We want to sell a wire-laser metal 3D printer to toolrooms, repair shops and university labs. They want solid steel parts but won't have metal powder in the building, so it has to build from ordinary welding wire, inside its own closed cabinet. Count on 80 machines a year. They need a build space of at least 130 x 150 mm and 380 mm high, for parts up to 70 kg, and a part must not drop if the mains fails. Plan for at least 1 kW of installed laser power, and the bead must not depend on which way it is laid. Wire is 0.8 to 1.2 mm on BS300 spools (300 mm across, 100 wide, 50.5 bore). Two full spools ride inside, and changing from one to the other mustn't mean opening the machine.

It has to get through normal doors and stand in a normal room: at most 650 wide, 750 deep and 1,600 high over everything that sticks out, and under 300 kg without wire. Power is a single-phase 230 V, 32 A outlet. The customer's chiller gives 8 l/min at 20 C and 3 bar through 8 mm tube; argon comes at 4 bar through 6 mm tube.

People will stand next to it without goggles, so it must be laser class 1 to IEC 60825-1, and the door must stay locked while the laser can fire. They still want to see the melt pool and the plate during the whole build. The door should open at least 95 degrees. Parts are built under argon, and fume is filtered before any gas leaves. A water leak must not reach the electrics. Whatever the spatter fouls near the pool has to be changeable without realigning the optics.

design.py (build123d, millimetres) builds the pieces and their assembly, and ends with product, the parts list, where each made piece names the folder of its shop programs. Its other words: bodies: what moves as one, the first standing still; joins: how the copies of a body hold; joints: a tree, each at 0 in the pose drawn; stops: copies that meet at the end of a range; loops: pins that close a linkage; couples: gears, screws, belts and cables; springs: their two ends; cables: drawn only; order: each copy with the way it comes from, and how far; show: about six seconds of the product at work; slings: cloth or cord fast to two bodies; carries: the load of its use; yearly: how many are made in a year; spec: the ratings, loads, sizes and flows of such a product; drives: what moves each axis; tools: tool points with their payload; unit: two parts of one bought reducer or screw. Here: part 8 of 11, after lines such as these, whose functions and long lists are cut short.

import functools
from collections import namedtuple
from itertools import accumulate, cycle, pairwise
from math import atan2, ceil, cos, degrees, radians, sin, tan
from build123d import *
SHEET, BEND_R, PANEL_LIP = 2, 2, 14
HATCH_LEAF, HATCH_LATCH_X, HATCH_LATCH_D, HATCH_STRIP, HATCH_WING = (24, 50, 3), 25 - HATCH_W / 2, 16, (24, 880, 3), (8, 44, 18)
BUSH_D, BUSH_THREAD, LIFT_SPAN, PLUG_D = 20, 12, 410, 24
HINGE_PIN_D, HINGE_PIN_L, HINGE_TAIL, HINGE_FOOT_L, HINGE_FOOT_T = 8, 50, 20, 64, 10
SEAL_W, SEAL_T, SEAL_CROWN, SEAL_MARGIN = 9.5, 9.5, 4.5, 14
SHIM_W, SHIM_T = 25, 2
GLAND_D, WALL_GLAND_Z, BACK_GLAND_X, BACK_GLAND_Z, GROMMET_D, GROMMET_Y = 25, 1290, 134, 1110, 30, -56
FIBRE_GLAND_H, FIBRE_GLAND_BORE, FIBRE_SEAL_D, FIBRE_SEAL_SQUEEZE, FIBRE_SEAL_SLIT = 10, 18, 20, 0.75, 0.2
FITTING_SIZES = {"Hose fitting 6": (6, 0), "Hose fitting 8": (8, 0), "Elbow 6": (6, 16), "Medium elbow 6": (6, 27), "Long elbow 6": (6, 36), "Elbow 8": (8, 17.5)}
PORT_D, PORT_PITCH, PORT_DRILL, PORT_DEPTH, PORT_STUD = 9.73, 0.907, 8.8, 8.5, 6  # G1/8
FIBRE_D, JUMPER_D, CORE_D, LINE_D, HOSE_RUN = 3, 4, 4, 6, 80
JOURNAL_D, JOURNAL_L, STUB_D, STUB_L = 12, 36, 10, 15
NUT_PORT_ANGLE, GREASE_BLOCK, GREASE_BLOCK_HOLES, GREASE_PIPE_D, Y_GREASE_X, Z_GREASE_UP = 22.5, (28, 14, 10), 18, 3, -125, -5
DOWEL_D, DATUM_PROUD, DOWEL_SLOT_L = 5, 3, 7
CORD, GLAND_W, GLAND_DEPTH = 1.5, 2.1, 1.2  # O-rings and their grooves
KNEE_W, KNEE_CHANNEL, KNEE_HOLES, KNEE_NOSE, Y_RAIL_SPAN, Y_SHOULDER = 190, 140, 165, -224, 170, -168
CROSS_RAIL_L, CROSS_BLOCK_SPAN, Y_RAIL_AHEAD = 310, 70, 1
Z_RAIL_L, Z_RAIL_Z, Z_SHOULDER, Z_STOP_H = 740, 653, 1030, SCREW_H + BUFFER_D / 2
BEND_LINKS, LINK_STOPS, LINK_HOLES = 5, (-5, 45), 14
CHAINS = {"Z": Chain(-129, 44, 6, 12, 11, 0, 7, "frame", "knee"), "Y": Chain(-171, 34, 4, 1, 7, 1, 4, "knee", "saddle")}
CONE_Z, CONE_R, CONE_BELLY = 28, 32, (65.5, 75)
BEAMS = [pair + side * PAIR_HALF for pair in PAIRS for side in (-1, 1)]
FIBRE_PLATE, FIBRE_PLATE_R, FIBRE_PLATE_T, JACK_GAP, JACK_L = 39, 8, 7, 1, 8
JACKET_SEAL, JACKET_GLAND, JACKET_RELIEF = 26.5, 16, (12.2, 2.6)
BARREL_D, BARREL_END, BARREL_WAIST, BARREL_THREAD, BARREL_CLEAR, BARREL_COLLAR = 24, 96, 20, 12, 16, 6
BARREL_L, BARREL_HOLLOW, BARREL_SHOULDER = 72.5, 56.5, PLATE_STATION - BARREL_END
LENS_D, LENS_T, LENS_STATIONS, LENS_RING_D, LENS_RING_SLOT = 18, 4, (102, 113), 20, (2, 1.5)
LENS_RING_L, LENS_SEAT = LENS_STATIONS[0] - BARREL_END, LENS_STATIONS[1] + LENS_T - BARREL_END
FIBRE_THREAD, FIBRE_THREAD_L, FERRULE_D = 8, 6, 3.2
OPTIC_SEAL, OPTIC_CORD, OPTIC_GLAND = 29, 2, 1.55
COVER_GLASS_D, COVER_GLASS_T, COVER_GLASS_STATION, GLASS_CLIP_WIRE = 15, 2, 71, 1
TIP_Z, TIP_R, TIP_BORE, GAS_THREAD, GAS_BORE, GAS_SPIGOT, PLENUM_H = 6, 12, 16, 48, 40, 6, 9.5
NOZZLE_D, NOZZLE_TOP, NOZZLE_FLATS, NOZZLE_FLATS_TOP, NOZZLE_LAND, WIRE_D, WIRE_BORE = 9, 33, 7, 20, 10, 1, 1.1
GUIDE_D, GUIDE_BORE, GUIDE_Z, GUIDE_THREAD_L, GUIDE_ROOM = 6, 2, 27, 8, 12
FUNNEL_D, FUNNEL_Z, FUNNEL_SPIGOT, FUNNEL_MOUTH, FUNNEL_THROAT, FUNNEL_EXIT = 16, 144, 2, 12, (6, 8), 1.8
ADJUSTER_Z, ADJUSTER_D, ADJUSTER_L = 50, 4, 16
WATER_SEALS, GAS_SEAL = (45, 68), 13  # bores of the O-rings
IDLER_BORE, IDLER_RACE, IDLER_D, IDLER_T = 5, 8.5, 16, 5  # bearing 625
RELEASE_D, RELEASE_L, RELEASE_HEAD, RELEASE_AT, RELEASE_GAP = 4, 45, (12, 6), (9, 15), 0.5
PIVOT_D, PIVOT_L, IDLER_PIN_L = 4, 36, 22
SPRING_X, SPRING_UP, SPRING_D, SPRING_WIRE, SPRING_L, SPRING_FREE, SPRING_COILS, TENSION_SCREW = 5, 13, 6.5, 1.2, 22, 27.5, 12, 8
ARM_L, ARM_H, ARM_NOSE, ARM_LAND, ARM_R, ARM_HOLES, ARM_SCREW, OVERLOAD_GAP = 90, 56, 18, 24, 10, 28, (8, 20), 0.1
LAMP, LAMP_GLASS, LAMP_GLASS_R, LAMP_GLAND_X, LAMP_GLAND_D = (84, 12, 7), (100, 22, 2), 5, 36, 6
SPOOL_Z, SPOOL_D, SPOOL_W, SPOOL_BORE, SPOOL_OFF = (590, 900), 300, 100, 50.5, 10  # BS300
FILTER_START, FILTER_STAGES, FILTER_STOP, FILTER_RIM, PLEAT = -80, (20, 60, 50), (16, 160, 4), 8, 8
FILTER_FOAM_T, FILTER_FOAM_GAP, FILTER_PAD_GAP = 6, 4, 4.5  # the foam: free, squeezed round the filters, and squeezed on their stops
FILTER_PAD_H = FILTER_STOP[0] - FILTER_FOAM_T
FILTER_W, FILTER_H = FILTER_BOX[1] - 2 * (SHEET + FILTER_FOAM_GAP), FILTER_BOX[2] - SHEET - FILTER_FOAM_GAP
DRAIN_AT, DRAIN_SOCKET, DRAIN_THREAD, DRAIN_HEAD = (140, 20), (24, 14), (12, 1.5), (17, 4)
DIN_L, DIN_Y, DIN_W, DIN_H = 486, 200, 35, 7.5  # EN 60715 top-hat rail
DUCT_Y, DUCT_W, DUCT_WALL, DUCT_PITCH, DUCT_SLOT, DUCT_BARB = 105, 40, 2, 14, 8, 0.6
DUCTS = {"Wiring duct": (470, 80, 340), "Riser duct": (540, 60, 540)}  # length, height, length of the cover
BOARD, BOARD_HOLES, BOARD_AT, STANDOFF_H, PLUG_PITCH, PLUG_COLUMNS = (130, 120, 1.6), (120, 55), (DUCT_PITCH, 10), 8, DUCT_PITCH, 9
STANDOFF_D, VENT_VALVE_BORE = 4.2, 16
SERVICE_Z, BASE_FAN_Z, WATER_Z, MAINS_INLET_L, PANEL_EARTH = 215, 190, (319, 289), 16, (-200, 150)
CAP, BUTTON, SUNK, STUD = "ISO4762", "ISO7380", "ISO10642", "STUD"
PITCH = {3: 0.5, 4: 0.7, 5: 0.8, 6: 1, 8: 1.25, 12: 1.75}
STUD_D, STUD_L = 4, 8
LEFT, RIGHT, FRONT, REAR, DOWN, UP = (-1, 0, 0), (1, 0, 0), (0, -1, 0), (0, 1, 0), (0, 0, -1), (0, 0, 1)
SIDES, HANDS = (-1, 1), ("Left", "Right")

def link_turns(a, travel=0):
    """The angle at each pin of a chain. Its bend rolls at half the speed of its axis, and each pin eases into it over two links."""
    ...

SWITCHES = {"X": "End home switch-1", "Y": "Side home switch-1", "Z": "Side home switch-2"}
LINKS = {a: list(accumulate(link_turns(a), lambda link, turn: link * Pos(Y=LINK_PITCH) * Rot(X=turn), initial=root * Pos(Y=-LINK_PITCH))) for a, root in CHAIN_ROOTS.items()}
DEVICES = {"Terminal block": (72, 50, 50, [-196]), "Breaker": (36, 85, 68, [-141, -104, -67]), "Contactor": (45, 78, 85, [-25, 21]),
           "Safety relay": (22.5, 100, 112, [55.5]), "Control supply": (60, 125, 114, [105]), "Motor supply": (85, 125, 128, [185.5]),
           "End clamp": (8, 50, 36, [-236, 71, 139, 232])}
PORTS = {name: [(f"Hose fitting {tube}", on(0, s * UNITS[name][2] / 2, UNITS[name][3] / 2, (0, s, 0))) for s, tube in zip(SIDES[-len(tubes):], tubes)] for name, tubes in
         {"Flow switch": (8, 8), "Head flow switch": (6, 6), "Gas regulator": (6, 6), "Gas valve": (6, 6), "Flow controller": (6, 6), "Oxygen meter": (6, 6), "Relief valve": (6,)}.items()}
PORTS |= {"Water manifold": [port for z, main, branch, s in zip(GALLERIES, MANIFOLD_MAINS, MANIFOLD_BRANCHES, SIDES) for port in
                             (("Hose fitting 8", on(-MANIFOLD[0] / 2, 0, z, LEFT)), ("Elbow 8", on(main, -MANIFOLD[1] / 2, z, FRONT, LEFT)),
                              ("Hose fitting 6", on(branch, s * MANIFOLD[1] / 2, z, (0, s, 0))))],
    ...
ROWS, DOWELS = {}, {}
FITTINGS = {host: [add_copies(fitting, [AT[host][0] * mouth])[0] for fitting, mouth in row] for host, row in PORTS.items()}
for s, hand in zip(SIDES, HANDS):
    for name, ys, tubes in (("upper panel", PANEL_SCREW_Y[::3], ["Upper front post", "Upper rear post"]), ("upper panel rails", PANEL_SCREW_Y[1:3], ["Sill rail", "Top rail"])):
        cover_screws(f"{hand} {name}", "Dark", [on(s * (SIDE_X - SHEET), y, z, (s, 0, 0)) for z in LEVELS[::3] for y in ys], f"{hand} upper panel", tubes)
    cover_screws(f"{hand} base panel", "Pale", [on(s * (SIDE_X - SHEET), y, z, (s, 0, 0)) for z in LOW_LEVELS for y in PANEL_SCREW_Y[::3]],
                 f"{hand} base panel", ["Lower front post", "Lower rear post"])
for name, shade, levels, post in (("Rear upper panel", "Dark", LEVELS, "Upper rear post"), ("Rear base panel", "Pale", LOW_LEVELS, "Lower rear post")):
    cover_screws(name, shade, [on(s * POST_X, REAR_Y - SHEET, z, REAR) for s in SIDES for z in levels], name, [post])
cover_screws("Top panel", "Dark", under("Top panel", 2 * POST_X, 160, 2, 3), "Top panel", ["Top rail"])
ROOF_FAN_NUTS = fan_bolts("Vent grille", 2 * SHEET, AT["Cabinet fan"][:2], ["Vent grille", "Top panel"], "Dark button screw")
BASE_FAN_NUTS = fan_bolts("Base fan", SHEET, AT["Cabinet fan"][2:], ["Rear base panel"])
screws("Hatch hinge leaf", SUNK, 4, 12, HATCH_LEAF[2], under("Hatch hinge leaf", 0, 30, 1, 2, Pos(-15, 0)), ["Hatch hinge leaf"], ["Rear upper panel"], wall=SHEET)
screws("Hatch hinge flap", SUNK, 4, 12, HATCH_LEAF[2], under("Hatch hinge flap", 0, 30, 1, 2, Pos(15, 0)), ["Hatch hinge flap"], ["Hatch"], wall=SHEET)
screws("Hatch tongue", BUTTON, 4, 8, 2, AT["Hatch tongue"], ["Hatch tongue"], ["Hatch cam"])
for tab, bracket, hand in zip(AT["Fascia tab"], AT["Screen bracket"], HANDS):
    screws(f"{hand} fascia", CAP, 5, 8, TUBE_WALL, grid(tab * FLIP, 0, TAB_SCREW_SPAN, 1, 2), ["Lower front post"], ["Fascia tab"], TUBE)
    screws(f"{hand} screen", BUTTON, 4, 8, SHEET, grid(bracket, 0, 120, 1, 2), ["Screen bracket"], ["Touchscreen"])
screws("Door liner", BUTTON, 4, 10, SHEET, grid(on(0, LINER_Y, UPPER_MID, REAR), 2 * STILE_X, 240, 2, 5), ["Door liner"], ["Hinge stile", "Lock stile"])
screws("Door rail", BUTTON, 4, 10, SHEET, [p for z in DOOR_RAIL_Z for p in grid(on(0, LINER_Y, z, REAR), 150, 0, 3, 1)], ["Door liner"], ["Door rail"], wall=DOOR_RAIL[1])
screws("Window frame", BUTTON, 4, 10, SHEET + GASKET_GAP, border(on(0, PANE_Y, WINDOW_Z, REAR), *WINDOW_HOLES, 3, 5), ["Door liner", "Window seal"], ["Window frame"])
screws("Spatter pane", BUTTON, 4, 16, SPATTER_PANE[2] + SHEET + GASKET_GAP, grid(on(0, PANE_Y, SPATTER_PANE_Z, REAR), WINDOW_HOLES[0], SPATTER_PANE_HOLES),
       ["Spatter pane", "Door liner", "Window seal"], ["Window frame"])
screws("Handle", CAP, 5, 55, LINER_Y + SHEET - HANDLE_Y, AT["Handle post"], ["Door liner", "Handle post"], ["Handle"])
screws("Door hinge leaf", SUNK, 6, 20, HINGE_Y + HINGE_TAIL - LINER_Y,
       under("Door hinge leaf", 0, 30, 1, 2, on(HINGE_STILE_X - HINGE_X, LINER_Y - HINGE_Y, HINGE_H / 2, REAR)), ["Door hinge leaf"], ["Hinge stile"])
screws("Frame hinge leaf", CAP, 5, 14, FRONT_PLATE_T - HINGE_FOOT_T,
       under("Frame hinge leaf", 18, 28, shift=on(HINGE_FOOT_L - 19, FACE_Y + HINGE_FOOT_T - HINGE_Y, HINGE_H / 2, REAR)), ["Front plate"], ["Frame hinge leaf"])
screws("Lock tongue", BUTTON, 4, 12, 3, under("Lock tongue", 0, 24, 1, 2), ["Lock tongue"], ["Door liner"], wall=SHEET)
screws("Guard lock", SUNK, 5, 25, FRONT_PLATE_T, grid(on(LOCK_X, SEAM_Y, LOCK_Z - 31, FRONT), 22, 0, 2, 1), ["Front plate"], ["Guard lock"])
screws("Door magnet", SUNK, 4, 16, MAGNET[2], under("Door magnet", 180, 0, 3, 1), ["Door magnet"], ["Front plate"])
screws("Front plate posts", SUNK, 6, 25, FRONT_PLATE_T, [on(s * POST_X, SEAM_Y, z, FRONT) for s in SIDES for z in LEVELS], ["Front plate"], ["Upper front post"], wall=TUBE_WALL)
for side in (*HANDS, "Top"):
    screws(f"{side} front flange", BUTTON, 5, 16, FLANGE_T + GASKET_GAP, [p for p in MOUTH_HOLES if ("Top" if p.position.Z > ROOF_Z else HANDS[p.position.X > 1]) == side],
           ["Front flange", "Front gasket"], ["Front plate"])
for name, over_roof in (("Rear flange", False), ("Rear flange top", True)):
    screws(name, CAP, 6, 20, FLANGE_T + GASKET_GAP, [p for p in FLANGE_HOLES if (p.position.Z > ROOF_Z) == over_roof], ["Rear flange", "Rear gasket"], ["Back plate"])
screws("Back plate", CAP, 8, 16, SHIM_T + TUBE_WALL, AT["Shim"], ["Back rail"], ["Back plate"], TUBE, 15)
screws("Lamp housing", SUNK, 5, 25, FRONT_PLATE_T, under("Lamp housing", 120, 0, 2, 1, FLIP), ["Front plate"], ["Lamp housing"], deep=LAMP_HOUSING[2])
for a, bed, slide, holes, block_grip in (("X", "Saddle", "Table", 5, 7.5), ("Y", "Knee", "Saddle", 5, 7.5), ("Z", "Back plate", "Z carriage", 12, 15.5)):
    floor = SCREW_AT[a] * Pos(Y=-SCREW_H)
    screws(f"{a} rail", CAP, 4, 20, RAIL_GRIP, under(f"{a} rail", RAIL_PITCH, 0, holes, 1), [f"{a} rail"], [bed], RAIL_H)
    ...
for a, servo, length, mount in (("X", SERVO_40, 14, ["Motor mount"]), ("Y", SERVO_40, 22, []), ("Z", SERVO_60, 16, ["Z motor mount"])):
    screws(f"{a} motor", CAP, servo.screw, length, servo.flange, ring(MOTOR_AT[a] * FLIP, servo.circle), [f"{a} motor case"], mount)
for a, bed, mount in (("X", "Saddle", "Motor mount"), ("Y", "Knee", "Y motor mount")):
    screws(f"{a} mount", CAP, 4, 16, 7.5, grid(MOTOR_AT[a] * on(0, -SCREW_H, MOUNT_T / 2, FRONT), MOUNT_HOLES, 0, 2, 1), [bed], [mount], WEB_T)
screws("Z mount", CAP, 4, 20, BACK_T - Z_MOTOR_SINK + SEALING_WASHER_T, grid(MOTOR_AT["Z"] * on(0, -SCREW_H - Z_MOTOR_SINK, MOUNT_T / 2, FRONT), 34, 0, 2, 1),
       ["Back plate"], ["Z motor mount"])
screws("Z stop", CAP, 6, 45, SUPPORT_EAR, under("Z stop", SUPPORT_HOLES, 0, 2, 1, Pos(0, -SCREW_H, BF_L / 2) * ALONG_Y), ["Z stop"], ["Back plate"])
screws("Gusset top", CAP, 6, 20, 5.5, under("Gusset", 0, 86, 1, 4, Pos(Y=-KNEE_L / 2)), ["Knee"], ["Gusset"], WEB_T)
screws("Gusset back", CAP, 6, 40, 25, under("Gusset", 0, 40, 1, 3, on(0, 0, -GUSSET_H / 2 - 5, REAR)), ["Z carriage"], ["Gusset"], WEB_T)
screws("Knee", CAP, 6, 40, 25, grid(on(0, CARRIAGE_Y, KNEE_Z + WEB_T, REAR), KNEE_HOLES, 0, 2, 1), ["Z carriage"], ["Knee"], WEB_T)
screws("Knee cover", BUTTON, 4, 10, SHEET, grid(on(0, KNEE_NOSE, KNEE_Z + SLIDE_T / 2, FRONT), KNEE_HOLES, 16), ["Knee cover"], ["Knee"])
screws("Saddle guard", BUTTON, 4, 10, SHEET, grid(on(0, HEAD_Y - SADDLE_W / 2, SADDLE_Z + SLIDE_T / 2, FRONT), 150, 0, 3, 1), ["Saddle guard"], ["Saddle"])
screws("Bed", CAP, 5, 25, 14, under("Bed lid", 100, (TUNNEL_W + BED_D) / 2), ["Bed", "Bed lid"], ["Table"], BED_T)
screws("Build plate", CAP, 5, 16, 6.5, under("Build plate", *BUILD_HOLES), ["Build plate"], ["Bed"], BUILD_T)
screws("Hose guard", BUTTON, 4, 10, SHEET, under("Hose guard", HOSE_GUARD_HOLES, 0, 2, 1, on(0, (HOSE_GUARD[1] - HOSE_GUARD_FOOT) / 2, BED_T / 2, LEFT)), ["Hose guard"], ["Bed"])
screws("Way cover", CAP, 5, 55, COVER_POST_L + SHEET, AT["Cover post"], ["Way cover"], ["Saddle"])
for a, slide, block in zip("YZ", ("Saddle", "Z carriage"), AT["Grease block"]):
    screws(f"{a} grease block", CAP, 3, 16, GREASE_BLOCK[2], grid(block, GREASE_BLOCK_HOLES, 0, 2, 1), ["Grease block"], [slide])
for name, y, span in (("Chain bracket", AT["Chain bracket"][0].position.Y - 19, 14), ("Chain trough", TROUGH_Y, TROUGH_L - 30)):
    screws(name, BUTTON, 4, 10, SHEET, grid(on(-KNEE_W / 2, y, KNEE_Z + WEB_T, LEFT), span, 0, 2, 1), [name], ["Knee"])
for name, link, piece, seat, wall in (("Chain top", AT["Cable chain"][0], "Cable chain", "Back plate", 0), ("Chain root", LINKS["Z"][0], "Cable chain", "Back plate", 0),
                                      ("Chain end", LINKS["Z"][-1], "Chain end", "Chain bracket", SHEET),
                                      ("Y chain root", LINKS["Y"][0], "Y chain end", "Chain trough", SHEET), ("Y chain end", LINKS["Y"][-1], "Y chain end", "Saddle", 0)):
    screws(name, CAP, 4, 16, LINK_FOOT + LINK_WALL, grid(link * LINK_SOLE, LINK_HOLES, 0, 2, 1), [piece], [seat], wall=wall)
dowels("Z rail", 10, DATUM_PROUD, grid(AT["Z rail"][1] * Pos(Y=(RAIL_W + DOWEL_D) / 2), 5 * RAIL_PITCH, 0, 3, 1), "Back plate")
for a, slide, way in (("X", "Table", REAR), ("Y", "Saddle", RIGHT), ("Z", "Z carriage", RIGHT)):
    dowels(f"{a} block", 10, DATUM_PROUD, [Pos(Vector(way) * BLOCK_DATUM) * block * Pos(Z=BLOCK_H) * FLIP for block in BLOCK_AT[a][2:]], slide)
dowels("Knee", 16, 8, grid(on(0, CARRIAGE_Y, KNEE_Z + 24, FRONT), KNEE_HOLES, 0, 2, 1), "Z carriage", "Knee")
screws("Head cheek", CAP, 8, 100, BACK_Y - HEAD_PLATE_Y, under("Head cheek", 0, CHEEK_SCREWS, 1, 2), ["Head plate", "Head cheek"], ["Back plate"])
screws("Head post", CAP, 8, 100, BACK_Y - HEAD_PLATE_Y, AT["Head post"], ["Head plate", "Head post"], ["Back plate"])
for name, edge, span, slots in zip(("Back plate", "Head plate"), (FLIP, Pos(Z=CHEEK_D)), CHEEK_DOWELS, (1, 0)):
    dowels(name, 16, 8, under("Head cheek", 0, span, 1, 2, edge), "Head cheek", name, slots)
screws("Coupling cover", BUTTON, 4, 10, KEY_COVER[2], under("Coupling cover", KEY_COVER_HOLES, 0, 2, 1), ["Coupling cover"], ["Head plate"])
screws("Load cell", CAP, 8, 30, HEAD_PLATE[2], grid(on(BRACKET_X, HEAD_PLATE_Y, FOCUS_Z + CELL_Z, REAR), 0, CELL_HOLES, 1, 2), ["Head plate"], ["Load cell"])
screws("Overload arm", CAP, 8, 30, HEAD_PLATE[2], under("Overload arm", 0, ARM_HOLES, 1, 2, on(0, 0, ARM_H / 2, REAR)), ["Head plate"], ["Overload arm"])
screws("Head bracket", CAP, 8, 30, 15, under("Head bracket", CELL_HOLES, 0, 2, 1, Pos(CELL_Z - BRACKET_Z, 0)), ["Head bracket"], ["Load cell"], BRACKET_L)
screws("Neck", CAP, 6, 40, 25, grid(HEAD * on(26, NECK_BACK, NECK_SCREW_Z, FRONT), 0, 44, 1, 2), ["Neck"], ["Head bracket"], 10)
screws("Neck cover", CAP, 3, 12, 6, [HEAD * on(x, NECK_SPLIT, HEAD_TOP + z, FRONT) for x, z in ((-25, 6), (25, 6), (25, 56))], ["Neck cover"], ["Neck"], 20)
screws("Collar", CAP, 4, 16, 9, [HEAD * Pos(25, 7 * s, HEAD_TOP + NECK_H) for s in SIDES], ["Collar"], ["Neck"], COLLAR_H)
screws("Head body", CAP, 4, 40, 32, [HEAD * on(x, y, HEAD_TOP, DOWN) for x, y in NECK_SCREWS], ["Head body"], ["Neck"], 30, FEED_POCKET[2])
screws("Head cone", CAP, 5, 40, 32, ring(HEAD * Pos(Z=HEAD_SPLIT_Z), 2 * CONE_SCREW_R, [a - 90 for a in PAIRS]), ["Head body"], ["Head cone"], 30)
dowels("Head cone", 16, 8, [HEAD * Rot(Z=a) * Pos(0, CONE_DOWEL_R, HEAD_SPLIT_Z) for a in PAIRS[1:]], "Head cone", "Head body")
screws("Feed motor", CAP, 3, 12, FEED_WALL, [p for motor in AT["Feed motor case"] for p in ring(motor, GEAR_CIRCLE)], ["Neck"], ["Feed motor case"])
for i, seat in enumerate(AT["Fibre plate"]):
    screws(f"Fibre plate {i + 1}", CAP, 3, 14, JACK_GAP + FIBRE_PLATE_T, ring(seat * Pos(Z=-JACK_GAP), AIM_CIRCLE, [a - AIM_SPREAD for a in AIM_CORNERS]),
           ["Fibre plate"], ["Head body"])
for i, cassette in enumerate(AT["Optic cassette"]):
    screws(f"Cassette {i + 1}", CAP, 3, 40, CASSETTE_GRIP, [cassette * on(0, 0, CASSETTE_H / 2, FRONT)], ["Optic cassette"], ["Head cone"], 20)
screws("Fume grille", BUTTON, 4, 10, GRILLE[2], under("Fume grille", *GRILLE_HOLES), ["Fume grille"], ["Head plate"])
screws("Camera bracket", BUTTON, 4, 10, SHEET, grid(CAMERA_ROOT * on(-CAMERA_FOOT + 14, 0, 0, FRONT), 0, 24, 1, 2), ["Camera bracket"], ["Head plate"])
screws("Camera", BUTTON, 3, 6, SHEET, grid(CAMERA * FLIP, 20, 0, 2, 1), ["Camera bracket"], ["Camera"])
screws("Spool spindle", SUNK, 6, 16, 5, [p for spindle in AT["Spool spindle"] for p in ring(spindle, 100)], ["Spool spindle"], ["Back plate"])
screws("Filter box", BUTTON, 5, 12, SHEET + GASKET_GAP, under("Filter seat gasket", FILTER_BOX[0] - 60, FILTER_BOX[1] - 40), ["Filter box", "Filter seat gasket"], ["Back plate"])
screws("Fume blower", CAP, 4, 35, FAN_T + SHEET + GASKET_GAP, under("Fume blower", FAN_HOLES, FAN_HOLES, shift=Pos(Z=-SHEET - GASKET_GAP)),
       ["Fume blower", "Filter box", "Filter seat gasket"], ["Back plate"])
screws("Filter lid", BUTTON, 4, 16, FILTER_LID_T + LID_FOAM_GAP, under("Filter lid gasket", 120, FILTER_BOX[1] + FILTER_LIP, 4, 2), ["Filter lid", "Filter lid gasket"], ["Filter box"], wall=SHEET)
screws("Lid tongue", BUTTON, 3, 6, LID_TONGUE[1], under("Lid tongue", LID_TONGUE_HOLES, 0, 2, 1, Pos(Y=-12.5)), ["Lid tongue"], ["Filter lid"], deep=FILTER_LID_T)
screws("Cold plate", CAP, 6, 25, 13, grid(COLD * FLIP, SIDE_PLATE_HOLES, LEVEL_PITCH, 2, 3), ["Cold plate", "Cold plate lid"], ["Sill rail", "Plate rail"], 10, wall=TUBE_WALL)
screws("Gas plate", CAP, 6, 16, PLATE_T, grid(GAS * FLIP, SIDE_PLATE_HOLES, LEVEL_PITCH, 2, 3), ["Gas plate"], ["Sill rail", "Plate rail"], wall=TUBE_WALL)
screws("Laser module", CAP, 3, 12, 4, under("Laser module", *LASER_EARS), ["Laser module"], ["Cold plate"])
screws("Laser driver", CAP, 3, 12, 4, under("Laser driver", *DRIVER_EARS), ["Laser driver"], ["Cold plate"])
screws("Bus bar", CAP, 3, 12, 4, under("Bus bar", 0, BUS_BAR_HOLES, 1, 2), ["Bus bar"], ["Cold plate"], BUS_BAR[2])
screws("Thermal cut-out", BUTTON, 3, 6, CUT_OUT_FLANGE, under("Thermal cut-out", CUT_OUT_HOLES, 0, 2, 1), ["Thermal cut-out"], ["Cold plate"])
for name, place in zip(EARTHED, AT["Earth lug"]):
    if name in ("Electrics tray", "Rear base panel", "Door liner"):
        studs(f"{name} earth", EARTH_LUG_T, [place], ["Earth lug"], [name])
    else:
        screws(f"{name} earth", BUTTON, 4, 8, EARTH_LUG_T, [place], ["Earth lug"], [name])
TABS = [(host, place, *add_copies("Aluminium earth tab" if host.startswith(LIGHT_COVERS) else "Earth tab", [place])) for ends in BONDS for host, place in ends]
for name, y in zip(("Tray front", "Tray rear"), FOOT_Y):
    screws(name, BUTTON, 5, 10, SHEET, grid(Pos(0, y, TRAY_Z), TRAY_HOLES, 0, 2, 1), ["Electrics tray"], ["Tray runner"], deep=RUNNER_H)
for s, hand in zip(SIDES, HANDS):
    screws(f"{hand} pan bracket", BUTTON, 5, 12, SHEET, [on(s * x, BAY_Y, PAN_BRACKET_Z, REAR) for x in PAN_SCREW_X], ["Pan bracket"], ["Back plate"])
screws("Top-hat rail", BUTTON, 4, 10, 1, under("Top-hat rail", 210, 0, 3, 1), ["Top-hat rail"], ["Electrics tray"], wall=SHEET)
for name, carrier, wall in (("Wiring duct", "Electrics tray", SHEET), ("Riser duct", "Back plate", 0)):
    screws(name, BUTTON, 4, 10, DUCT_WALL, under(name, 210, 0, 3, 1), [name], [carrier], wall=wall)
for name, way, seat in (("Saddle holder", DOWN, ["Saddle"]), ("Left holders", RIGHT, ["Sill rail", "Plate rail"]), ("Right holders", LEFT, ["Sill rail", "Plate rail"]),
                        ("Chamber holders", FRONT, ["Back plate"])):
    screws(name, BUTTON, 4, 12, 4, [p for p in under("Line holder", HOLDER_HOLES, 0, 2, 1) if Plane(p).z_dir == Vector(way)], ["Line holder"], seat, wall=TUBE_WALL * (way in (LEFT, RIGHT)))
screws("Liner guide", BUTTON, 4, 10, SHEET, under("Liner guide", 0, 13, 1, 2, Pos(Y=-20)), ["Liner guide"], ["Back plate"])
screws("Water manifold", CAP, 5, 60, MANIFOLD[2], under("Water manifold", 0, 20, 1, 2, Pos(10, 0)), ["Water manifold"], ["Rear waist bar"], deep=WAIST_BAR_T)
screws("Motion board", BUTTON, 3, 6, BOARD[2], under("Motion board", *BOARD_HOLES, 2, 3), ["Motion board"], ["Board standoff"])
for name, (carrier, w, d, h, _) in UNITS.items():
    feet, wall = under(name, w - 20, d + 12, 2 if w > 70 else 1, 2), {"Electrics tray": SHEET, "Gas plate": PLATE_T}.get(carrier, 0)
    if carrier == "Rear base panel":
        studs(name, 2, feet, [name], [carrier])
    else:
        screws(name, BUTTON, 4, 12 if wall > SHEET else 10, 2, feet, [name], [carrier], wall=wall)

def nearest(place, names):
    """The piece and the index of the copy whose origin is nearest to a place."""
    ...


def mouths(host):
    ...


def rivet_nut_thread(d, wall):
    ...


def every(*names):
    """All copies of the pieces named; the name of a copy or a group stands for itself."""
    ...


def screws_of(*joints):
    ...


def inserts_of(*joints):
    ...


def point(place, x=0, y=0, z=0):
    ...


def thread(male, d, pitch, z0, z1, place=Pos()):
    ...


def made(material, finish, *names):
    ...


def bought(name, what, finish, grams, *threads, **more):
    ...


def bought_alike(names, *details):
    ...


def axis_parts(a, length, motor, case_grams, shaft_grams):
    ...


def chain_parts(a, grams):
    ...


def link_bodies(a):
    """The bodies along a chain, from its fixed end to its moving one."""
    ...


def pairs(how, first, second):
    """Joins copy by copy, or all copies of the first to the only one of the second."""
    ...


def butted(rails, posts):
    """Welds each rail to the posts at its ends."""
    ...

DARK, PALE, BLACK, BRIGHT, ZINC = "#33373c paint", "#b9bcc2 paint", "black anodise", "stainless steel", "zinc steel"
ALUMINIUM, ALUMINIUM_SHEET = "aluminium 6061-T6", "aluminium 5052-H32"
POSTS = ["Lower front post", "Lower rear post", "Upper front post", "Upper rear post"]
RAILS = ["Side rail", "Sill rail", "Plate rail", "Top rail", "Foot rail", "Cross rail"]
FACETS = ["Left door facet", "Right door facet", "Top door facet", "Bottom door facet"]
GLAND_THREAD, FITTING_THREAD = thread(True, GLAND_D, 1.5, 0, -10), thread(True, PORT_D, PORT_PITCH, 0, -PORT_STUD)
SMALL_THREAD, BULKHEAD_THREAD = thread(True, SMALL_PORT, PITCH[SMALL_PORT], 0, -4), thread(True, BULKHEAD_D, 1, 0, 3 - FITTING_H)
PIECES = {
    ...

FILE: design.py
    **made("stainless steel 304", BRIGHT, "Handle", "Handle post", "Front flange", "Rear flange", "Left chamber wall", "Right chamber wall",
           "Knee cover", "Belt guard", "Way cover", "Saddle guard", "Chain bracket", "Chain trough", "Fume grille", "Camera bracket", "Filter box", "Filter stop", "Filter lid", "Liner guide",
           "Cover post", "Nose plate", "Hose guard"),
    **made("stainless steel 316", BRIGHT, "Build plate"), **made("stainless steel 17-4PH", BRIGHT, "Frame hinge leaf", "Door hinge leaf"),
    **made("silicone", "black rubber", "Window gasket", "Window seal", "Front gasket", "Rear gasket", "Filter seat gasket"),
    **made("foam", "black rubber", "Filter lid gasket"), **made("PC", "clear", "Spatter pane"),
    **made(ALUMINIUM, DARK, "Front plate"),
    **made(ALUMINIUM, "aluminium", "Back plate", "Z carriage", "Knee", "Gusset", "Saddle", "Table", "Bed", "Bed lid", "Nut housing", "Motor mount", "Y motor mount",
           "Z motor mount", "Z stop", "Head plate", "Head cheek", "Fibre plate", "Lens barrel", "Feed lever", "Cold plate", "Cold plate lid", "Water manifold", "Lamp housing",
           "Overload arm", "Pan sleeve", "Overflow pipe"),
    **made(ALUMINIUM, BLACK, "Window frame", "Head bracket", "Head body", "Head cone", "Neck", "Neck cover", "Collar", "Lens spacer", "Lens ring"),
    **made("copper", "copper", "Gas ring", "Wire nozzle", "Optic cassette"),
    **made("brass C360", "brass", "Guide tube", "Wire funnel", "Short outlet guide", "Long outlet guide", "Short inlet guide", "Long inlet guide"),
    **made("tool steel O1", "steel", "Feed wheel"),
    **made("spring steel", "steel", "Feed spring"),
    **made("galvanised steel DX51D", ZINC, "Electrics tray"), **made(ALUMINIUM_SHEET, "aluminium", "Gas plate", "Drip pan", "Pan bracket"),
    **made("FR4", "green plastic", "Motion board"),
    **made("stainless steel 304", BRIGHT, "Fume duct", "Coupling cover", "Drain socket"), **made("foam", "black rubber", "Duct gasket"), **made(ALUMINIUM, "aluminium", "Head post"),
    **{row.copies[0].rpartition("-")[0]: {"bought": f"{row.standard} M{row.d}x{row.length}"} for row in ROWS.values() if row.standard != STUD},
    **{name: bought(name, f"knurled steel rivet nut M{row.d} with a flush head", ZINC, round((row.d / 4) ** 3, 1), thread(False, row.d, PITCH[row.d], *rivet_nut_thread(row.d, row.wall)),
                    material="cold-heading steel C10C", set=True)[name] for row in ROWS.values() if row.wall for name in [row.inserts[0].rpartition("-")[0]]},
    f"Stud M{STUD_D}x{STUD_L}": {"bought": f"{STUD} M{STUD_D}x{STUD_L}"}, "Board standoff": {"bought": f"STANDOFF M3x{SHEET + STANDOFF_H}"},
    **bought("Hinge pin", f"hardened dowel pin {HINGE_PIN_D} x {HINGE_PIN_L}", "steel", 20), "Lever pivot": {"bought": f"ISO2338 {PIVOT_D}x{PIVOT_L}"},
    "Idler pin": {"bought": f"ISO2338 {IDLER_BORE}x{IDLER_PIN_L}"},
    "Wheel set screw": {"bought": "ISO4026 M3x4"}, "Tension screw": {"bought": f"ISO4026 M{TENSION_SCREW}x{TENSION_SCREW}"},
    "Idler inner ring": {"bought": "BEARING 625"}, "Idler outer ring": {"bought": "BEARING 625"},
    **{f"Dowel {DOWEL_D}x{row.length}": {"bought": f"ISO2338 {DOWEL_D}x{row.length}"} for row in DOWELS.values()},
    "Washer M4": {"bought": "ISO7089 M4"}, "Nut M4": {"bought": "ISO4032 M4"}, "Lock nut M4": {"bought": "ISO10511 M4"},
    **bought("Sealing washer", "steel washer M4 with a bonded lip", ZINC, 0.2),
    "Aiming screw": {"bought": f"ISO4026 M3x{JACK_L}"}, "Nozzle adjuster": {"bought": f"ISO4026 M{ADJUSTER_D}x{ADJUSTER_L}"},
    **{name: {"bought": f"ORING {bore}x{CORD}", "material": "rubber FKM"}
       for name, bore in (("Gas seal", GAS_SEAL), *zip(("Inner water seal", "Outer water seal"), WATER_SEALS), ("Upper jacket seal", BARREL_THREAD), ("Lower jacket seal", JACKET_SEAL))},
    "Optic seal": {"bought": f"ORING {OPTIC_SEAL}x{OPTIC_CORD}", "material": "rubber FKM"}, "Overload screw": {"bought": f"ISO4026 M{ARM_SCREW[0]}x{ARM_SCREW[1]}"},
    **bought("Release screw", f"knurled thumb screw M{RELEASE_D} x {RELEASE_L} with a locking patch", BRIGHT, 9, thread(True, RELEASE_D, PITCH[RELEASE_D], 0, -RELEASE_L)),
    **bought("Shim", f"slotted stainless shim {SHIM_W} x {SHIM_W} x {SHIM_T}", BRIGHT, 8),
    # cabinet and door
    **bought("Foot", "levelling foot 50 with M12 stud", "black rubber", 120, thread(True, BUSH_THREAD, PITCH[12], 0, 28)),
    **bought("Lifting plug", "blanking screw M12", DARK, 20, thread(True, BUSH_THREAD, PITCH[12], 0, -16)),
    **bought("Cabinet fan", "fan 92 x 25, 24 V 3 W", "black plastic", 100),
    **bought("Hatch hinge leaf", "butt hinge 50 x 48", DARK, 30), **bought("Hatch hinge flap", "butt hinge 50 x 48", DARK, 30),
    **bought("Hatch latch", "quarter-turn latch 16 with a wing knob", "chrome", 15, thread(True, HATCH_LATCH_D, 1, 0, -10)),
    **bought("Hatch cam", "quarter-turn latch 16 with a wing knob", "chrome", 5), **bought("Hatch tongue", "cranked tongue of a quarter-turn latch", ZINC, 10),
    **bought("Light strip", "blue LED strip 500, 24 V 5 W", "#2a5cff plastic", 15),
    **bought("Touchscreen", "open-frame touch monitor 17 inch, 24 V 20 W", "#15181f plastic", 2600),
    **bought("Stop switch", "emergency stop switch 22, two contacts, twist to release", "yellow plastic", 45, thread(True, 22, 1, 0, -38)),
    **bought("Stop button", "emergency stop switch 22, two contacts, twist to release", "red plastic", 10),
    **bought("Reset button", "lit push button 16, 24 V", "#4a78e0 plastic", 15, thread(True, 16, 1, 0, -30)),
    **bought("Power button", "lit push button 16, 24 V", "#3fb070 plastic", 15, thread(True, 16, 1, 0, -30)),
    **bought("Panel nut M16", "panel nut M16x1", BRIGHT, 3, thread(False, 16, 1, 0, 3)),
    **bought("Panel nut M22", "panel nut M22x1", BRIGHT, 9, thread(False, 22, 1, 0, 5)),
    **bought("Panel nut M25", "gland nut M25x1.5", BRIGHT, 9, thread(False, GLAND_D, 1.5, 0, 4)),
    **bought("Window pane", "laminated laser filter glass 320 x 635 x 5, optical density 6 at 976 nm", "#2a8fb0 clear", 2540, material="glass"),
    **bought("Hinge washer", "bronze thrust washer 8 x 14 x 1", "bronze", 1),
    **bought("Guard lock", "guard-locking safety switch, spring to lock, holds 2000 N, two channels, 24 V 6 W", "red plastic", 400),
    **bought("Lock tongue", "actuator tongue of a safety switch", BRIGHT, 30),
    **bought("Lid switch", "tongue-operated safety switch on its foot, two channels with positive opening, 24 V", "red plastic", 110),
    **bought("Lid tongue", "angled actuator tongue of a safety switch", BRIGHT, 27),
    **bought("Door magnet", "holding electromagnet bar, 1000 N, 24 V 8 W", ZINC, 700),
    **bought("Chamber lamp", "LED machine lamp 24 V 6 W", "white plastic", 15), **bought("Lamp glass", "borosilicate glass 100 x 22 x 2", "clear", 10, material="glass"),
    **bought("Lamp gland", "cable gland M6", BRIGHT, 3, thread(True, LAMP_GLAND_D, PITCH[LAMP_GLAND_D], 0, -5)),
    **bought("Back gland", "cable gland M25 with a multi-hole seal", "black plastic", 25, GLAND_THREAD),
    **bought("Fibre gland", "low cable gland M25 for a slit insert", "black plastic", 15, GLAND_THREAD),
    **bought("Fibre seal", f"slit gland insert {FIBRE_SEAL_D} with six holes of {FIBRE_D}", "black rubber", 3, material="rubber"),
    **bought("Door seal", f"self-adhesive D profile {SEAL_W} x {SEAL_T} of extra-soft closed-cell silicone foam, cut to length and joined", "black rubber", 40, material="foam"),
    **bought("Roof grommet", "grommet 30", "black rubber", 4, material="rubber"), **bought("Lead grommet", "grommet 10", "black rubber", 1, material="rubber"),
    # axes
    **axis_parts("X", CROSS_RAIL_L, "servo motor 40, 48 V 100 W, 0.32 N m, with multi-turn absolute encoder", 450, 18),
    **axis_parts("Y", CROSS_RAIL_L, "servo motor 40, 48 V 100 W, 0.32 N m, with multi-turn absolute encoder", 450, 18),
    **axis_parts("Z", Z_RAIL_L, "servo motor 60, 48 V 400 W, 1.27 N m, with multi-turn absolute encoder and a brake of 2.5 N m", 1600, 60),
    **bought("Fixed bearing", "support bearing BK12 with a pair of 7001", "blackened steel", 400),
    **bought("Floating bearing", "support bearing BF12 with a 6000", "blackened steel", 330),
    **bought("Bearing locknut", "locknut M12x1", "blackened steel", 12, thread(False, JOURNAL_D, 1, 0, 8)),
    **bought("Near buffer", "polyurethane buffer ring 17 x 26 x 6, 90 Shore A", "black rubber", 2, material="rubber PU"),
    **bought("Far buffer", "polyurethane buffer ring 17 x 26 x 6, 90 Shore A", "black rubber", 2, material="rubber PU"),
    **bought("X coupling", "bellows coupling 25 x 30 with clamp hubs 8 and 10", "aluminium", 30),
    **bought("Z coupling", "bellows coupling 32 x 30 with clamp hubs 14 and 10", "aluminium", 50),
    **bought("Screw pulley", "timing pulley GT2, 36 teeth, clamp hub 10", "aluminium", 16),
    **bought("Motor pulley", "timing pulley GT2, 36 teeth, clamp hub 8", "aluminium", 17),
    **bought("Y belt", "timing belt GT2 196 x 9", "black rubber", 3, material="rubber"),
    **bought("End home switch", "end-sensing inductive switch 28 x 10 x 10, 4 mm on steel, 24 V", "orange plastic", 10),
    **bought("Side home switch", "side-sensing inductive switch 28 x 10 x 10, 2.5 mm on all metals, 24 V", "orange plastic", 10),
    **bought("Grease block", f"grease nipple block for pipe {GREASE_PIPE_D}", "brass", 30),
    **bought("Y bellows", f"flat bellows of spatter-proof glass cloth, {KNEE_W} wide, 9 to 190 long", "black fabric", 30, material="fabric"),
    **chain_parts("Z", {"Cable chain": 140, "Z chain link": 11, "Chain end": 15}), **chain_parts("Y", {"Y chain link": 10, "Y chain end": 13}),
    **{name: bought(name, f"push-in {'swivel elbow ' * (rise > 0)}fitting G1/8 for tube {tube}", BRIGHT, round(6 + tube + rise / 2), FITTING_THREAD)[name]
       for name, (tube, rise) in FITTING_SIZES.items()},
    # head
    **bought("Cover glass", "coated fused silica window 15 x 2", "clear", 1, material="glass"),
    **bought("Glass clip", f"stainless wire circlip for bore {COVER_GLASS_D}", BRIGHT, 0.3, flexible=True),
    **bought("Focusing lens", "coated fused silica lens 18, f 100", "clear", 2, material="glass"),
    **bought("Collimating lens", "coated fused silica lens 18, f 45", "clear", 2, material="glass"),
    **bought("Fibre connector", "high-power fibre connector M8", BRIGHT, 10, thread(True, FIBRE_THREAD, 0.75, 0, -FIBRE_THREAD_L)),
    **bought_alike(("Jacket fitting", "Branch fitting"), "push-in fitting M5 for tube 4", "blue plastic", 3, SMALL_THREAD),
    **bought_alike(("Liner fitting", "Guide fitting"), "push-in fitting M5 for tube 4", "blue plastic", 3, SMALL_THREAD),
    **bought("Load cell", "single-point load cell 100 kg, bridge fed with 3.3 V", "aluminium", 270),
    **bought("Sight glass", "sight glass 26 x 2", "clear", 3, material="glass"),
    **bought("Short idler spacer", "spacer ring 5 x 8 x 1.5", "steel", 0.4), **bought("Long idler spacer", "spacer ring 5 x 8 x 9.5", "steel", 2.2),
    **bought("Feed motor case", "round stepper motor 35 with planetary gearbox 19:1, 48 V 1.2 A", "black paint", 400),
    **bought("Feed motor shaft", "round stepper motor 35 with planetary gearbox 19:1, 48 V 1.2 A", "steel", 20),
    **bought("Camera", "process camera with filter lens, 5 V 2 W", "black paint", 110),
    # bays and base
    **bought("Spool spindle", "spool hub with friction brake", ZINC, 650),
    **bought("Spool hub", "spool hub with friction brake", "black plastic", 200, thread(True, 50, 2, SPOOL_OFF + SPOOL_W - 4, SPOOL_OFF + SPOOL_W + 10)),
    **bought("Spool nut", "spool retaining nut M50x2", "black plastic", 35, thread(False, 50, 2, 0, 10)),
    **bought("Wire spool", "spool BS300 with 15 kg of wire 1.0", BRIGHT, 15600, prop=True),
    **bought("Spark filter", f"metal mesh filter {FILTER_W} x {FILTER_H} x 20", BRIGHT, 200), **bought("Fine filter", f"H13 filter {FILTER_W} x {FILTER_H} x 60", "white plastic", 250),
    **bought("Carbon filter", f"activated carbon filter {FILTER_W} x {FILTER_H} x 50", "black plastic", 400),
    **{name: bought(name, f"self-adhesive strip {w} x {FILTER_FOAM_T} of extra-soft closed-cell silicone foam, cut to length", "black rubber", grams, material="foam")[name]
       for name, w, grams in (("Filter seal", sum(FILTER_STAGES), 55), ("Filter pad", FILTER_PAD_H, 2))},
    **bought("Fume blower", "high-pressure fan 92 x 25, 24 V 20 W", "black plastic", 170),
    **bought("Laser module", "fibre-coupled diode laser 976 nm 200 W, 30 V 14 A, fibre 135/155 um", "gold", 550),
    **bought("Laser driver", "laser diode driver 48 V in, 14 A out", "aluminium", 250),
    **bought("Bus bar", "two-pole distribution block 100 A with six fused ways", "grey plastic", 160),
    **bought("Thermal cut-out", "bimetal thermal cut-out, opens at 45 C, 24 V", "black plastic", 6),
    **bought("Earth lug", "serrated ring terminal M4 for 4 mm2", ZINC, 1),
    **bought("Earth tab", "weld-on earth tab 6.3 x 0.8", "steel", 0.6, material="mild steel S235"),
    **bought("Aluminium earth tab", "weld-on earth tab 6.3 x 0.8, aluminium", "aluminium", 0.2, material=ALUMINIUM_SHEET),
    **bought("Vent valve", f"disc vent valve M25, bore {VENT_VALVE_BORE}, opens at 10 mbar", BRIGHT, 90, GLAND_THREAD),
    **bought("Gas regulator", "argon pressure regulator, 2 bar", "brass", 300), **bought("Gas valve", "solenoid valve, normally shut, 24 V 5 W", "brass", 200),
    **bought("Flow controller", "mass flow controller 20 l/min, 24 V 4 W", "aluminium", 600),
    **bought_alike(("Flow switch", "Head flow switch"), "water flow switch 24 V", "brass", 200),
    **bought("Leak sensor", "leak sensor 24 V, whose contact opens when wet", "black plastic", 15),
    **bought("Oxygen meter", "oxygen meter, 24 V 3 W", "grey plastic", 200), **bought("Relief valve", "relief valve G1/8, 5 mbar", "brass", 180),
    **bought("Laser supply", "power supply 230 V to 48 V 3000 W, fan-cooled", "aluminium", 4000),
    **bought("Servo drive", "servo drive 48 V 10 A, threefold peak, with brake chopper", "black plastic", 700), **bought("Stepper drive", "stepper drive 48 V 3 A", "black plastic", 280),
    **bought("Brake resistor", "aluminium-clad brake resistor 20 ohm", "aluminium", 120),
    **bought("Computer", "fanless computer 24 V 40 W", "black paint", 1100), **bought("Line filter", "line filter 250 V 30 A", ZINC, 400),
    **bought("Top-hat rail", f"DIN rail {DIN_W} x {DIN_H} x {DIN_L}", ZINC, 160), **bought("Line holder", "snap-in holder for four tubes or cables to 6", "black plastic", 4, material="PA6"),
    **{piece: entry for name, (length, h, cover) in DUCTS.items() for piece, entry in
       (bought(name, f"slotted wiring duct {DUCT_W} x {h} x {length}", "grey plastic", 190, material="PVC")
        | bought(f"{name} cover", f"wiring duct cover {DUCT_W} x {cover}", "grey plastic", round(cover / 9), material="PVC")).items()},
    **bought("Terminal block", "terminal strip, 8 ways, 41 A", "grey plastic", 120), **bought("Breaker", "two-pole circuit breaker 230 V", "white plastic", 240),
    **bought("Contactor", "contactor 25 A, coil 24 V", "grey plastic", 480), **bought("Safety relay", "two-channel safety relay 24 V", "yellow plastic", 200),
    **bought("Control supply", "power supply 230 V to 24 V 240 W", "aluminium", 1000), **bought("Motor supply", "power supply 230 V to 48 V 480 W", "aluminium", 1500),
    **bought("End clamp", "screw end clamp for a rail of 35", "grey plastic", 12),
    **bought("Isolator", "lockable main switch 230 V 32 A", "red plastic", 90, thread(True, 22, 1, 0, -38)),
    **bought("Data socket", "panel data socket 22", "black plastic", 25, thread(True, 22, 1, 0, -30)),
    **bought("Mains inlet", "panel power inlet M25, two poles and earth, 250 V 30 A", "black plastic", 40, thread(True, GLAND_D, 1.5, 0, -MAINS_INLET_L)),
    **bought("Service inlet", "bulkhead push-in elbow fitting for tube 8", BRIGHT, 45, BULKHEAD_THREAD),
    **bought("Water valve", "bulkhead angle solenoid valve for water, normally shut, push-in for tube 8, 24 V 5 W", "black plastic", 130, BULKHEAD_THREAD),
    **{name: bought(name, "round membrane cable entry for twelve lines, IP65", "black rubber", 20, material="rubber EPDM")[name] for name in ("Left cable entry", "Right cable entry")},
    **bought("Drain plug", "screw plug M12x1.5 with a bonded sealing ring", BRIGHT, 14, thread(True, *DRAIN_THREAD, 0, -DRAIN_THREAD[0])),
    **bought_alike(("Gas inlet", "Wall elbow"), "bulkhead push-in elbow fitting for tube 6", BRIGHT, 40, BULKHEAD_THREAD),
}
PIECES["Lifting bush"]["folder"] = PIECES["Foot bush"]["folder"]
for name, shade in (("Dark button screw M4x12", DARK), ("Dark button screw M4x35", DARK), ("Pale button screw M4x12", PALE)):
    PIECES[name]["finish"] = shade
for name, threads in {
    "Head cone": [thread(False, GAS_THREAD, 1, CONE_Z, CONE_Z + PLENUM_H)],
    "Head body": [thread(False, GUIDE_D, 1, FUNNEL_Z - GUIDE_THREAD_L, FUNNEL_Z)],
    "Gas ring": [thread(True, GAS_THREAD, 1, CONE_Z, CONE_Z + GAS_SPIGOT)],
    "Guide tube": [thread(True, GUIDE_D, 1, z, z + GUIDE_THREAD_L) for z in (0, FUNNEL_Z - GUIDE_Z - GUIDE_THREAD_L)],
    "Wire nozzle": [thread(False, GUIDE_D, 1, NOZZLE_TOP, GUIDE_Z)],
    "Lens barrel": [thread(True, BARREL_THREAD, 1, BARREL_SHOULDER, BARREL_L), thread(False, LENS_RING_D, 0.5, 0, LENS_RING_L + 1),
                    thread(False, FIBRE_THREAD, 0.75, BARREL_L, BARREL_L - FIBRE_THREAD_L - 1.5)],
    "Lens ring": [thread(True, LENS_RING_D, 0.5, 0, LENS_RING_L)],
    "Drain socket": [thread(False, *DRAIN_THREAD, 0, DRAIN_SOCKET[1])],
    "Fibre plate": [thread(False, BARREL_THREAD, 1, JACKET_RELIEF[1], FIBRE_PLATE_T)],
}.items():
    PIECES[name]["threads"] = threads
for name in PORTS:
    PIECES[name].setdefault("threads", []).extend(thread(False, PORT_D, PORT_PITCH, 0, -PORT_DEPTH, mouth) for mouth in mouths(name))

BODIES = {
    "frame": ["Back plate-1"],
    "door": every(*FACETS, "Hinge stile", "Lock stile", "Door rail", "Door liner", "Window frame", "Window pane", "Window gasket", "Window seal", "Door seal", "Handle", "Handle post",
                  "Spatter pane", "Door hinge leaf", "Lock tongue", "Armature", "Earth lug-6", *inserts_of("Door rail", "Lock tongue", "Door liner earth"))
    + screws_of("Door liner", "Door rail", "Window frame", "Spatter pane", "Handle", "Door hinge leaf", "Lock tongue", "Door liner earth"),
    "hatch": every("Hatch", "Hatch hinge flap", "Hatch latch", "Panel nut M16-6", *(tab for host, _, tab in TABS if host == "Hatch-1"))
    + screws_of("Hatch hinge flap") + inserts_of("Hatch hinge flap"),
    "hatch cam": every("Hatch cam", "Hatch tongue") + screws_of("Hatch tongue"), "stop button": ["Stop button-1"],
    "knee": every("Z carriage", "Z block", "Z nut", "Nut housing-3", "Knee", "Gusset", "Knee cover", "Belt guard", "Y rail", "Fixed bearing-2", "Floating bearing-2", "Near buffer-2",
                  "Far buffer-2", "Y motor mount", "Washer M4", "Lock nut M4", "Y motor case", "Y belt", SWITCHES["Y"], "Chain bracket", "Chain end", "Chain trough", "Y chain end-1",
                  "Nose plate", "Y bellows", "Grease block-2", *DOWELS["Z block"].copies, *DOWELS["Knee"].copies, *inserts_of("Chain end", "Y chain root"))
    + screws_of("Z block", "Z nut", "Z housing", "Gusset top", "Gusset back", "Knee", "Knee cover", "Y rail", "Y fixed bearing", "Y floating bearing", "Y mount", "Y motor",
                "Y switch", "Chain bracket", "Chain end", "Chain trough", "Y chain root", "Z grease block"),
    "saddle": every("Saddle", "Y block", "Y nut", "Nut housing-2", "Saddle guard", "X rail", "Fixed bearing-1", "Floating bearing-1", "Near buffer-1", "Far buffer-1",
                    "Motor mount-1", "X motor case", SWITCHES["X"], "Way cover", "Cover post", "Grease block-1", "Y chain end-2", "Line holder-1", *DOWELS["Y block"].copies)
    + screws_of("Y block", "Y nut", "Y housing", "Saddle guard", "X rail", "X fixed bearing", "X floating bearing", "X mount", "X motor", "X switch",
                "Way cover", "Y grease block", "Y chain end", "Saddle holder"),

    "table": every("Table", "X block", "X nut", "Nut housing-1", "Bed", "Bed lid", *FITTINGS["Bed"], "Build plate", "Hose guard", *DOWELS["X block"].copies)
    + screws_of("X block", "X nut", "X housing", "Bed", "Build plate", "Hose guard"),
    "x screw": every("X screw", "Bearing locknut-1", "X coupling", "X motor shaft"),
    "y screw": every("Y screw", "Bearing locknut-2", "Screw pulley"), "y motor": every("Y motor shaft", "Motor pulley"),
    "z screw": every("Z screw", "Bearing locknut-3", "Z coupling", "Z motor shaft"),
    **{body: [link] for a in CHAINS for body, link in zip(link_bodies(a)[1:], every(f"{a} chain link"))},
    **{f"{body} {i}": [f"{name}-{i}" for name in names] for i in (1, 2)
       for body, names in (("feed", ("Feed motor shaft", "Feed wheel", "Wheel set screw")), ("lever", ("Feed lever", "Idler pin", "Idler inner ring", "Short idler spacer", "Long idler spacer")),
                           ("idler", ("Idler outer ring",)), ("spool", ("Spool hub", "Wire spool", "Spool nut")))},
}

JOINS = [
    # MIG welds of the frame
    *butted(RAILS, POSTS), *(["Foot rail-2", f"Side rail-{i}", "weld"] for i in (1, 2)),
    *([f"Back rail-{i}", rail, "weld"] for i, rail in ((1, "Side rail-3"), (1, "Side rail-4"), (2, "Plate rail-3"), (2, "Plate rail-4"))),
    *([f"Side waist bar-{i}", rail, "weld"] for i in (1, 2) for rail in (f"Side rail-{i + 2}", f"Sill rail-{i}")),
    *(["Rear waist bar-1", f"Cross rail-{i}", "weld"] for i in (1, 2)),
    *([f"{bush}-{i + 1}", f"{rail}-{i // 2 + 1}", "weld"] for bush, rail in (("Foot bush", "Foot rail"), ("Lifting bush", "Top rail")) for i in range(4)),
    *([runner, rail, "weld"] for runner in every("Tray runner") for rail in every("Foot rail")),
    # TIG welds of door, base front, chamber and drip pan
    *(join for name in ("Pan bracket", "Pan sleeve", "Overflow pipe") for join in pairs("weld", name, "Drip pan")), *pairs("weld", "Nose plate", "Knee cover"),
    *([f"{end} door facet-1", other, "weld"] for end in ("Top", "Bottom") for other in every(*FACETS[:2], "Hinge stile", "Lock stile")),
    *pairs("weld", "Door rail", "Hinge stile"), *pairs("weld", "Door rail", "Lock stile"),
    *([f"{hand} fascia cheek-1", other, "weld"] for i, hand in ((1, "Left"), (2, "Right")) for other in ("Fascia-1", f"Fascia tab-{i}")),
    *pairs("weld", "Screen bracket", "Fascia"), *pairs("weld", "Armature", "Door liner"), *pairs("weld", "Hatch strip", "Rear upper panel"),
    *pairs("weld", "Left chamber wall", "Right chamber wall"), *pairs("weld", "Filter stop", "Filter box"), *pairs("weld", "Belt guard", "Knee cover"),
    *pairs("weld", "Drain socket", "Right chamber wall"),
    *([f"{hand} chamber wall-1", f"{end} flange-1", "weld"] for hand in HANDS for end in ("Front", "Rear")),
    # spot welds
    *([tab, host, "weld"] for host, _, tab in TABS), *pairs("weld", "Fibre guard", "Rear upper panel"),
    # Rivet nuts are pulled up with a mandrel; studs and standoffs clinch the sheet into their undercuts as they are pressed in
    *([insert, f"{host}-{i + 1}", "stake" if row.wall else "press"] for row in ROWS.values() for insert, place in zip(row.inserts, row.places) for host, i in [nearest(place, row.into)]),
    *pairs("press", "Board standoff", "Electrics tray"),
    # furnace brazing
    *pairs("braze", "Bed lid", "Bed"), *pairs("braze", "Cold plate lid", "Cold plate"),
    # The light band lies in elastic glue, which takes up its growth against the steel; light strips and door seal stick by their own backs
    *pairs("glue", "Side light band", "Side waist bar"), ["End light band-2", "Rear waist bar-1", "glue"],
    *pairs("glue", "Side light band", "End light band-1"), ["Sill-1", "End light band-1", "glue"],
    *([strip, band, "glue"] for strip, band in zip(every("Light strip"), every("Side light band", "End light band"))),
    *pairs("glue", "Door seal", "Door liner"), *pairs("glue", "Far buffer", "Floating bearing"),
    *pairs("glue", "Chamber lamp", "Lamp housing"), *pairs("glue", "Lamp glass", "Lamp housing"),
    *([buffer, seat, "glue"] for buffer, seat in zip(every("Near buffer"), ("Fixed bearing-1", "Fixed bearing-2", "Z stop-1"))),
    *([bellows, f"{end}-1", "glue"] for bellows, ends in zip(every("Y bellows"), (("Nose plate", "Saddle guard"), ("Z carriage", "Saddle"))) for end in ends),
    ["Leak sensor-1", "Drip pan-1", "glue"], ["Leak sensor-2", "Right chamber wall-1", "glue"],
    *pairs("glue", "Filter seal", "Filter box"), *pairs("glue", "Filter pad", "Filter stop"), *pairs("glue", "Duct gasket", "Back plate"),
    *pairs("glue", "Short inlet guide", "Collar"), *pairs("glue", "Long inlet guide", "Collar"),
    *pairs("glue", "Sight glass", "Neck cover"), *pairs("glue", "Short outlet guide", "Neck"), *pairs("glue", "Long outlet guide", "Neck"),
    # pins, hubs and clips
    *([f"Glass clip-{i + 1}", f"Optic cassette-{i // 2 + 1}", "press"] for i in range(len(BEAMS))), *pairs("press", "Fibre seal", "Fibre gland"),
    *pairs("press", "Hinge pin", "Frame hinge leaf"), *pairs("press", "Lever pivot", "Neck"),
    *([dowel, f"{row.tight}-1", "press"] for row in DOWELS.values() for dowel in row.copies),
    *pairs("press", "Idler pin", "Feed lever"), *pairs("press", "Idler pin", "Idler inner ring"),
    *([f"{a} coupling-1", f"{a} {shaft}-1", "clamp"] for a in "XZ" for shaft in ("screw", "motor shaft")),
    ["Screw pulley-1", "Y screw-1", "clamp"], ["Motor pulley-1", "Y motor shaft-1", "clamp"],
    *pairs("snap", "Roof grommet", "Left chamber wall"), ["Lead grommet-1", "Filter box-1", "snap"], *([f"Lead grommet-{i}", "Right chamber wall-1", "snap"] for i in (2, 3)),
    *([f"{hand} cable entry-1", tube, "press"] for hand, tube in zip(HANDS, every("Pan sleeve"))),
    *(join for name in DEVICES for join in pairs("clamp" if name == "End clamp" else "snap", name, "Top-hat rail")),
    *(join for name in DUCTS for join in pairs("snap", f"{name} cover", name)),
]


def joint(name, kind, base, at, axis, moves=None, **more):
    return {"name": name, "type": kind, "on": base, "moves": moves or name, "at": point(at), "axis": list(axis), **more}


def chain_pins(a):
    """The links before the closing pin hang from the fixed end, those after it from the moving end."""
    pins = [joint(f"{a.lower()} chain pin {i}", "hinge", base, place, axis, moves, range=[stop - turn for stop in LINK_STOPS], limp=True)
            for i, (pair, place, turn) in enumerate(zip(pairwise(link_bodies(a)), LINKS[a][1:], link_turns(a)))
            for (base, moves), axis in [(pair, LEFT) if i < CHAINS[a].closing else (pair[::-1], RIGHT)]]
    return pins[:CHAINS[a].closing] + pins[:CHAINS[a].closing:-1]


def clip_together(a):
    # The cheeks of each link spring open and snap over the pins of the one before
    return [{"put": [link], "in_place": "opened"} for link in every(f"{a} chain link")]
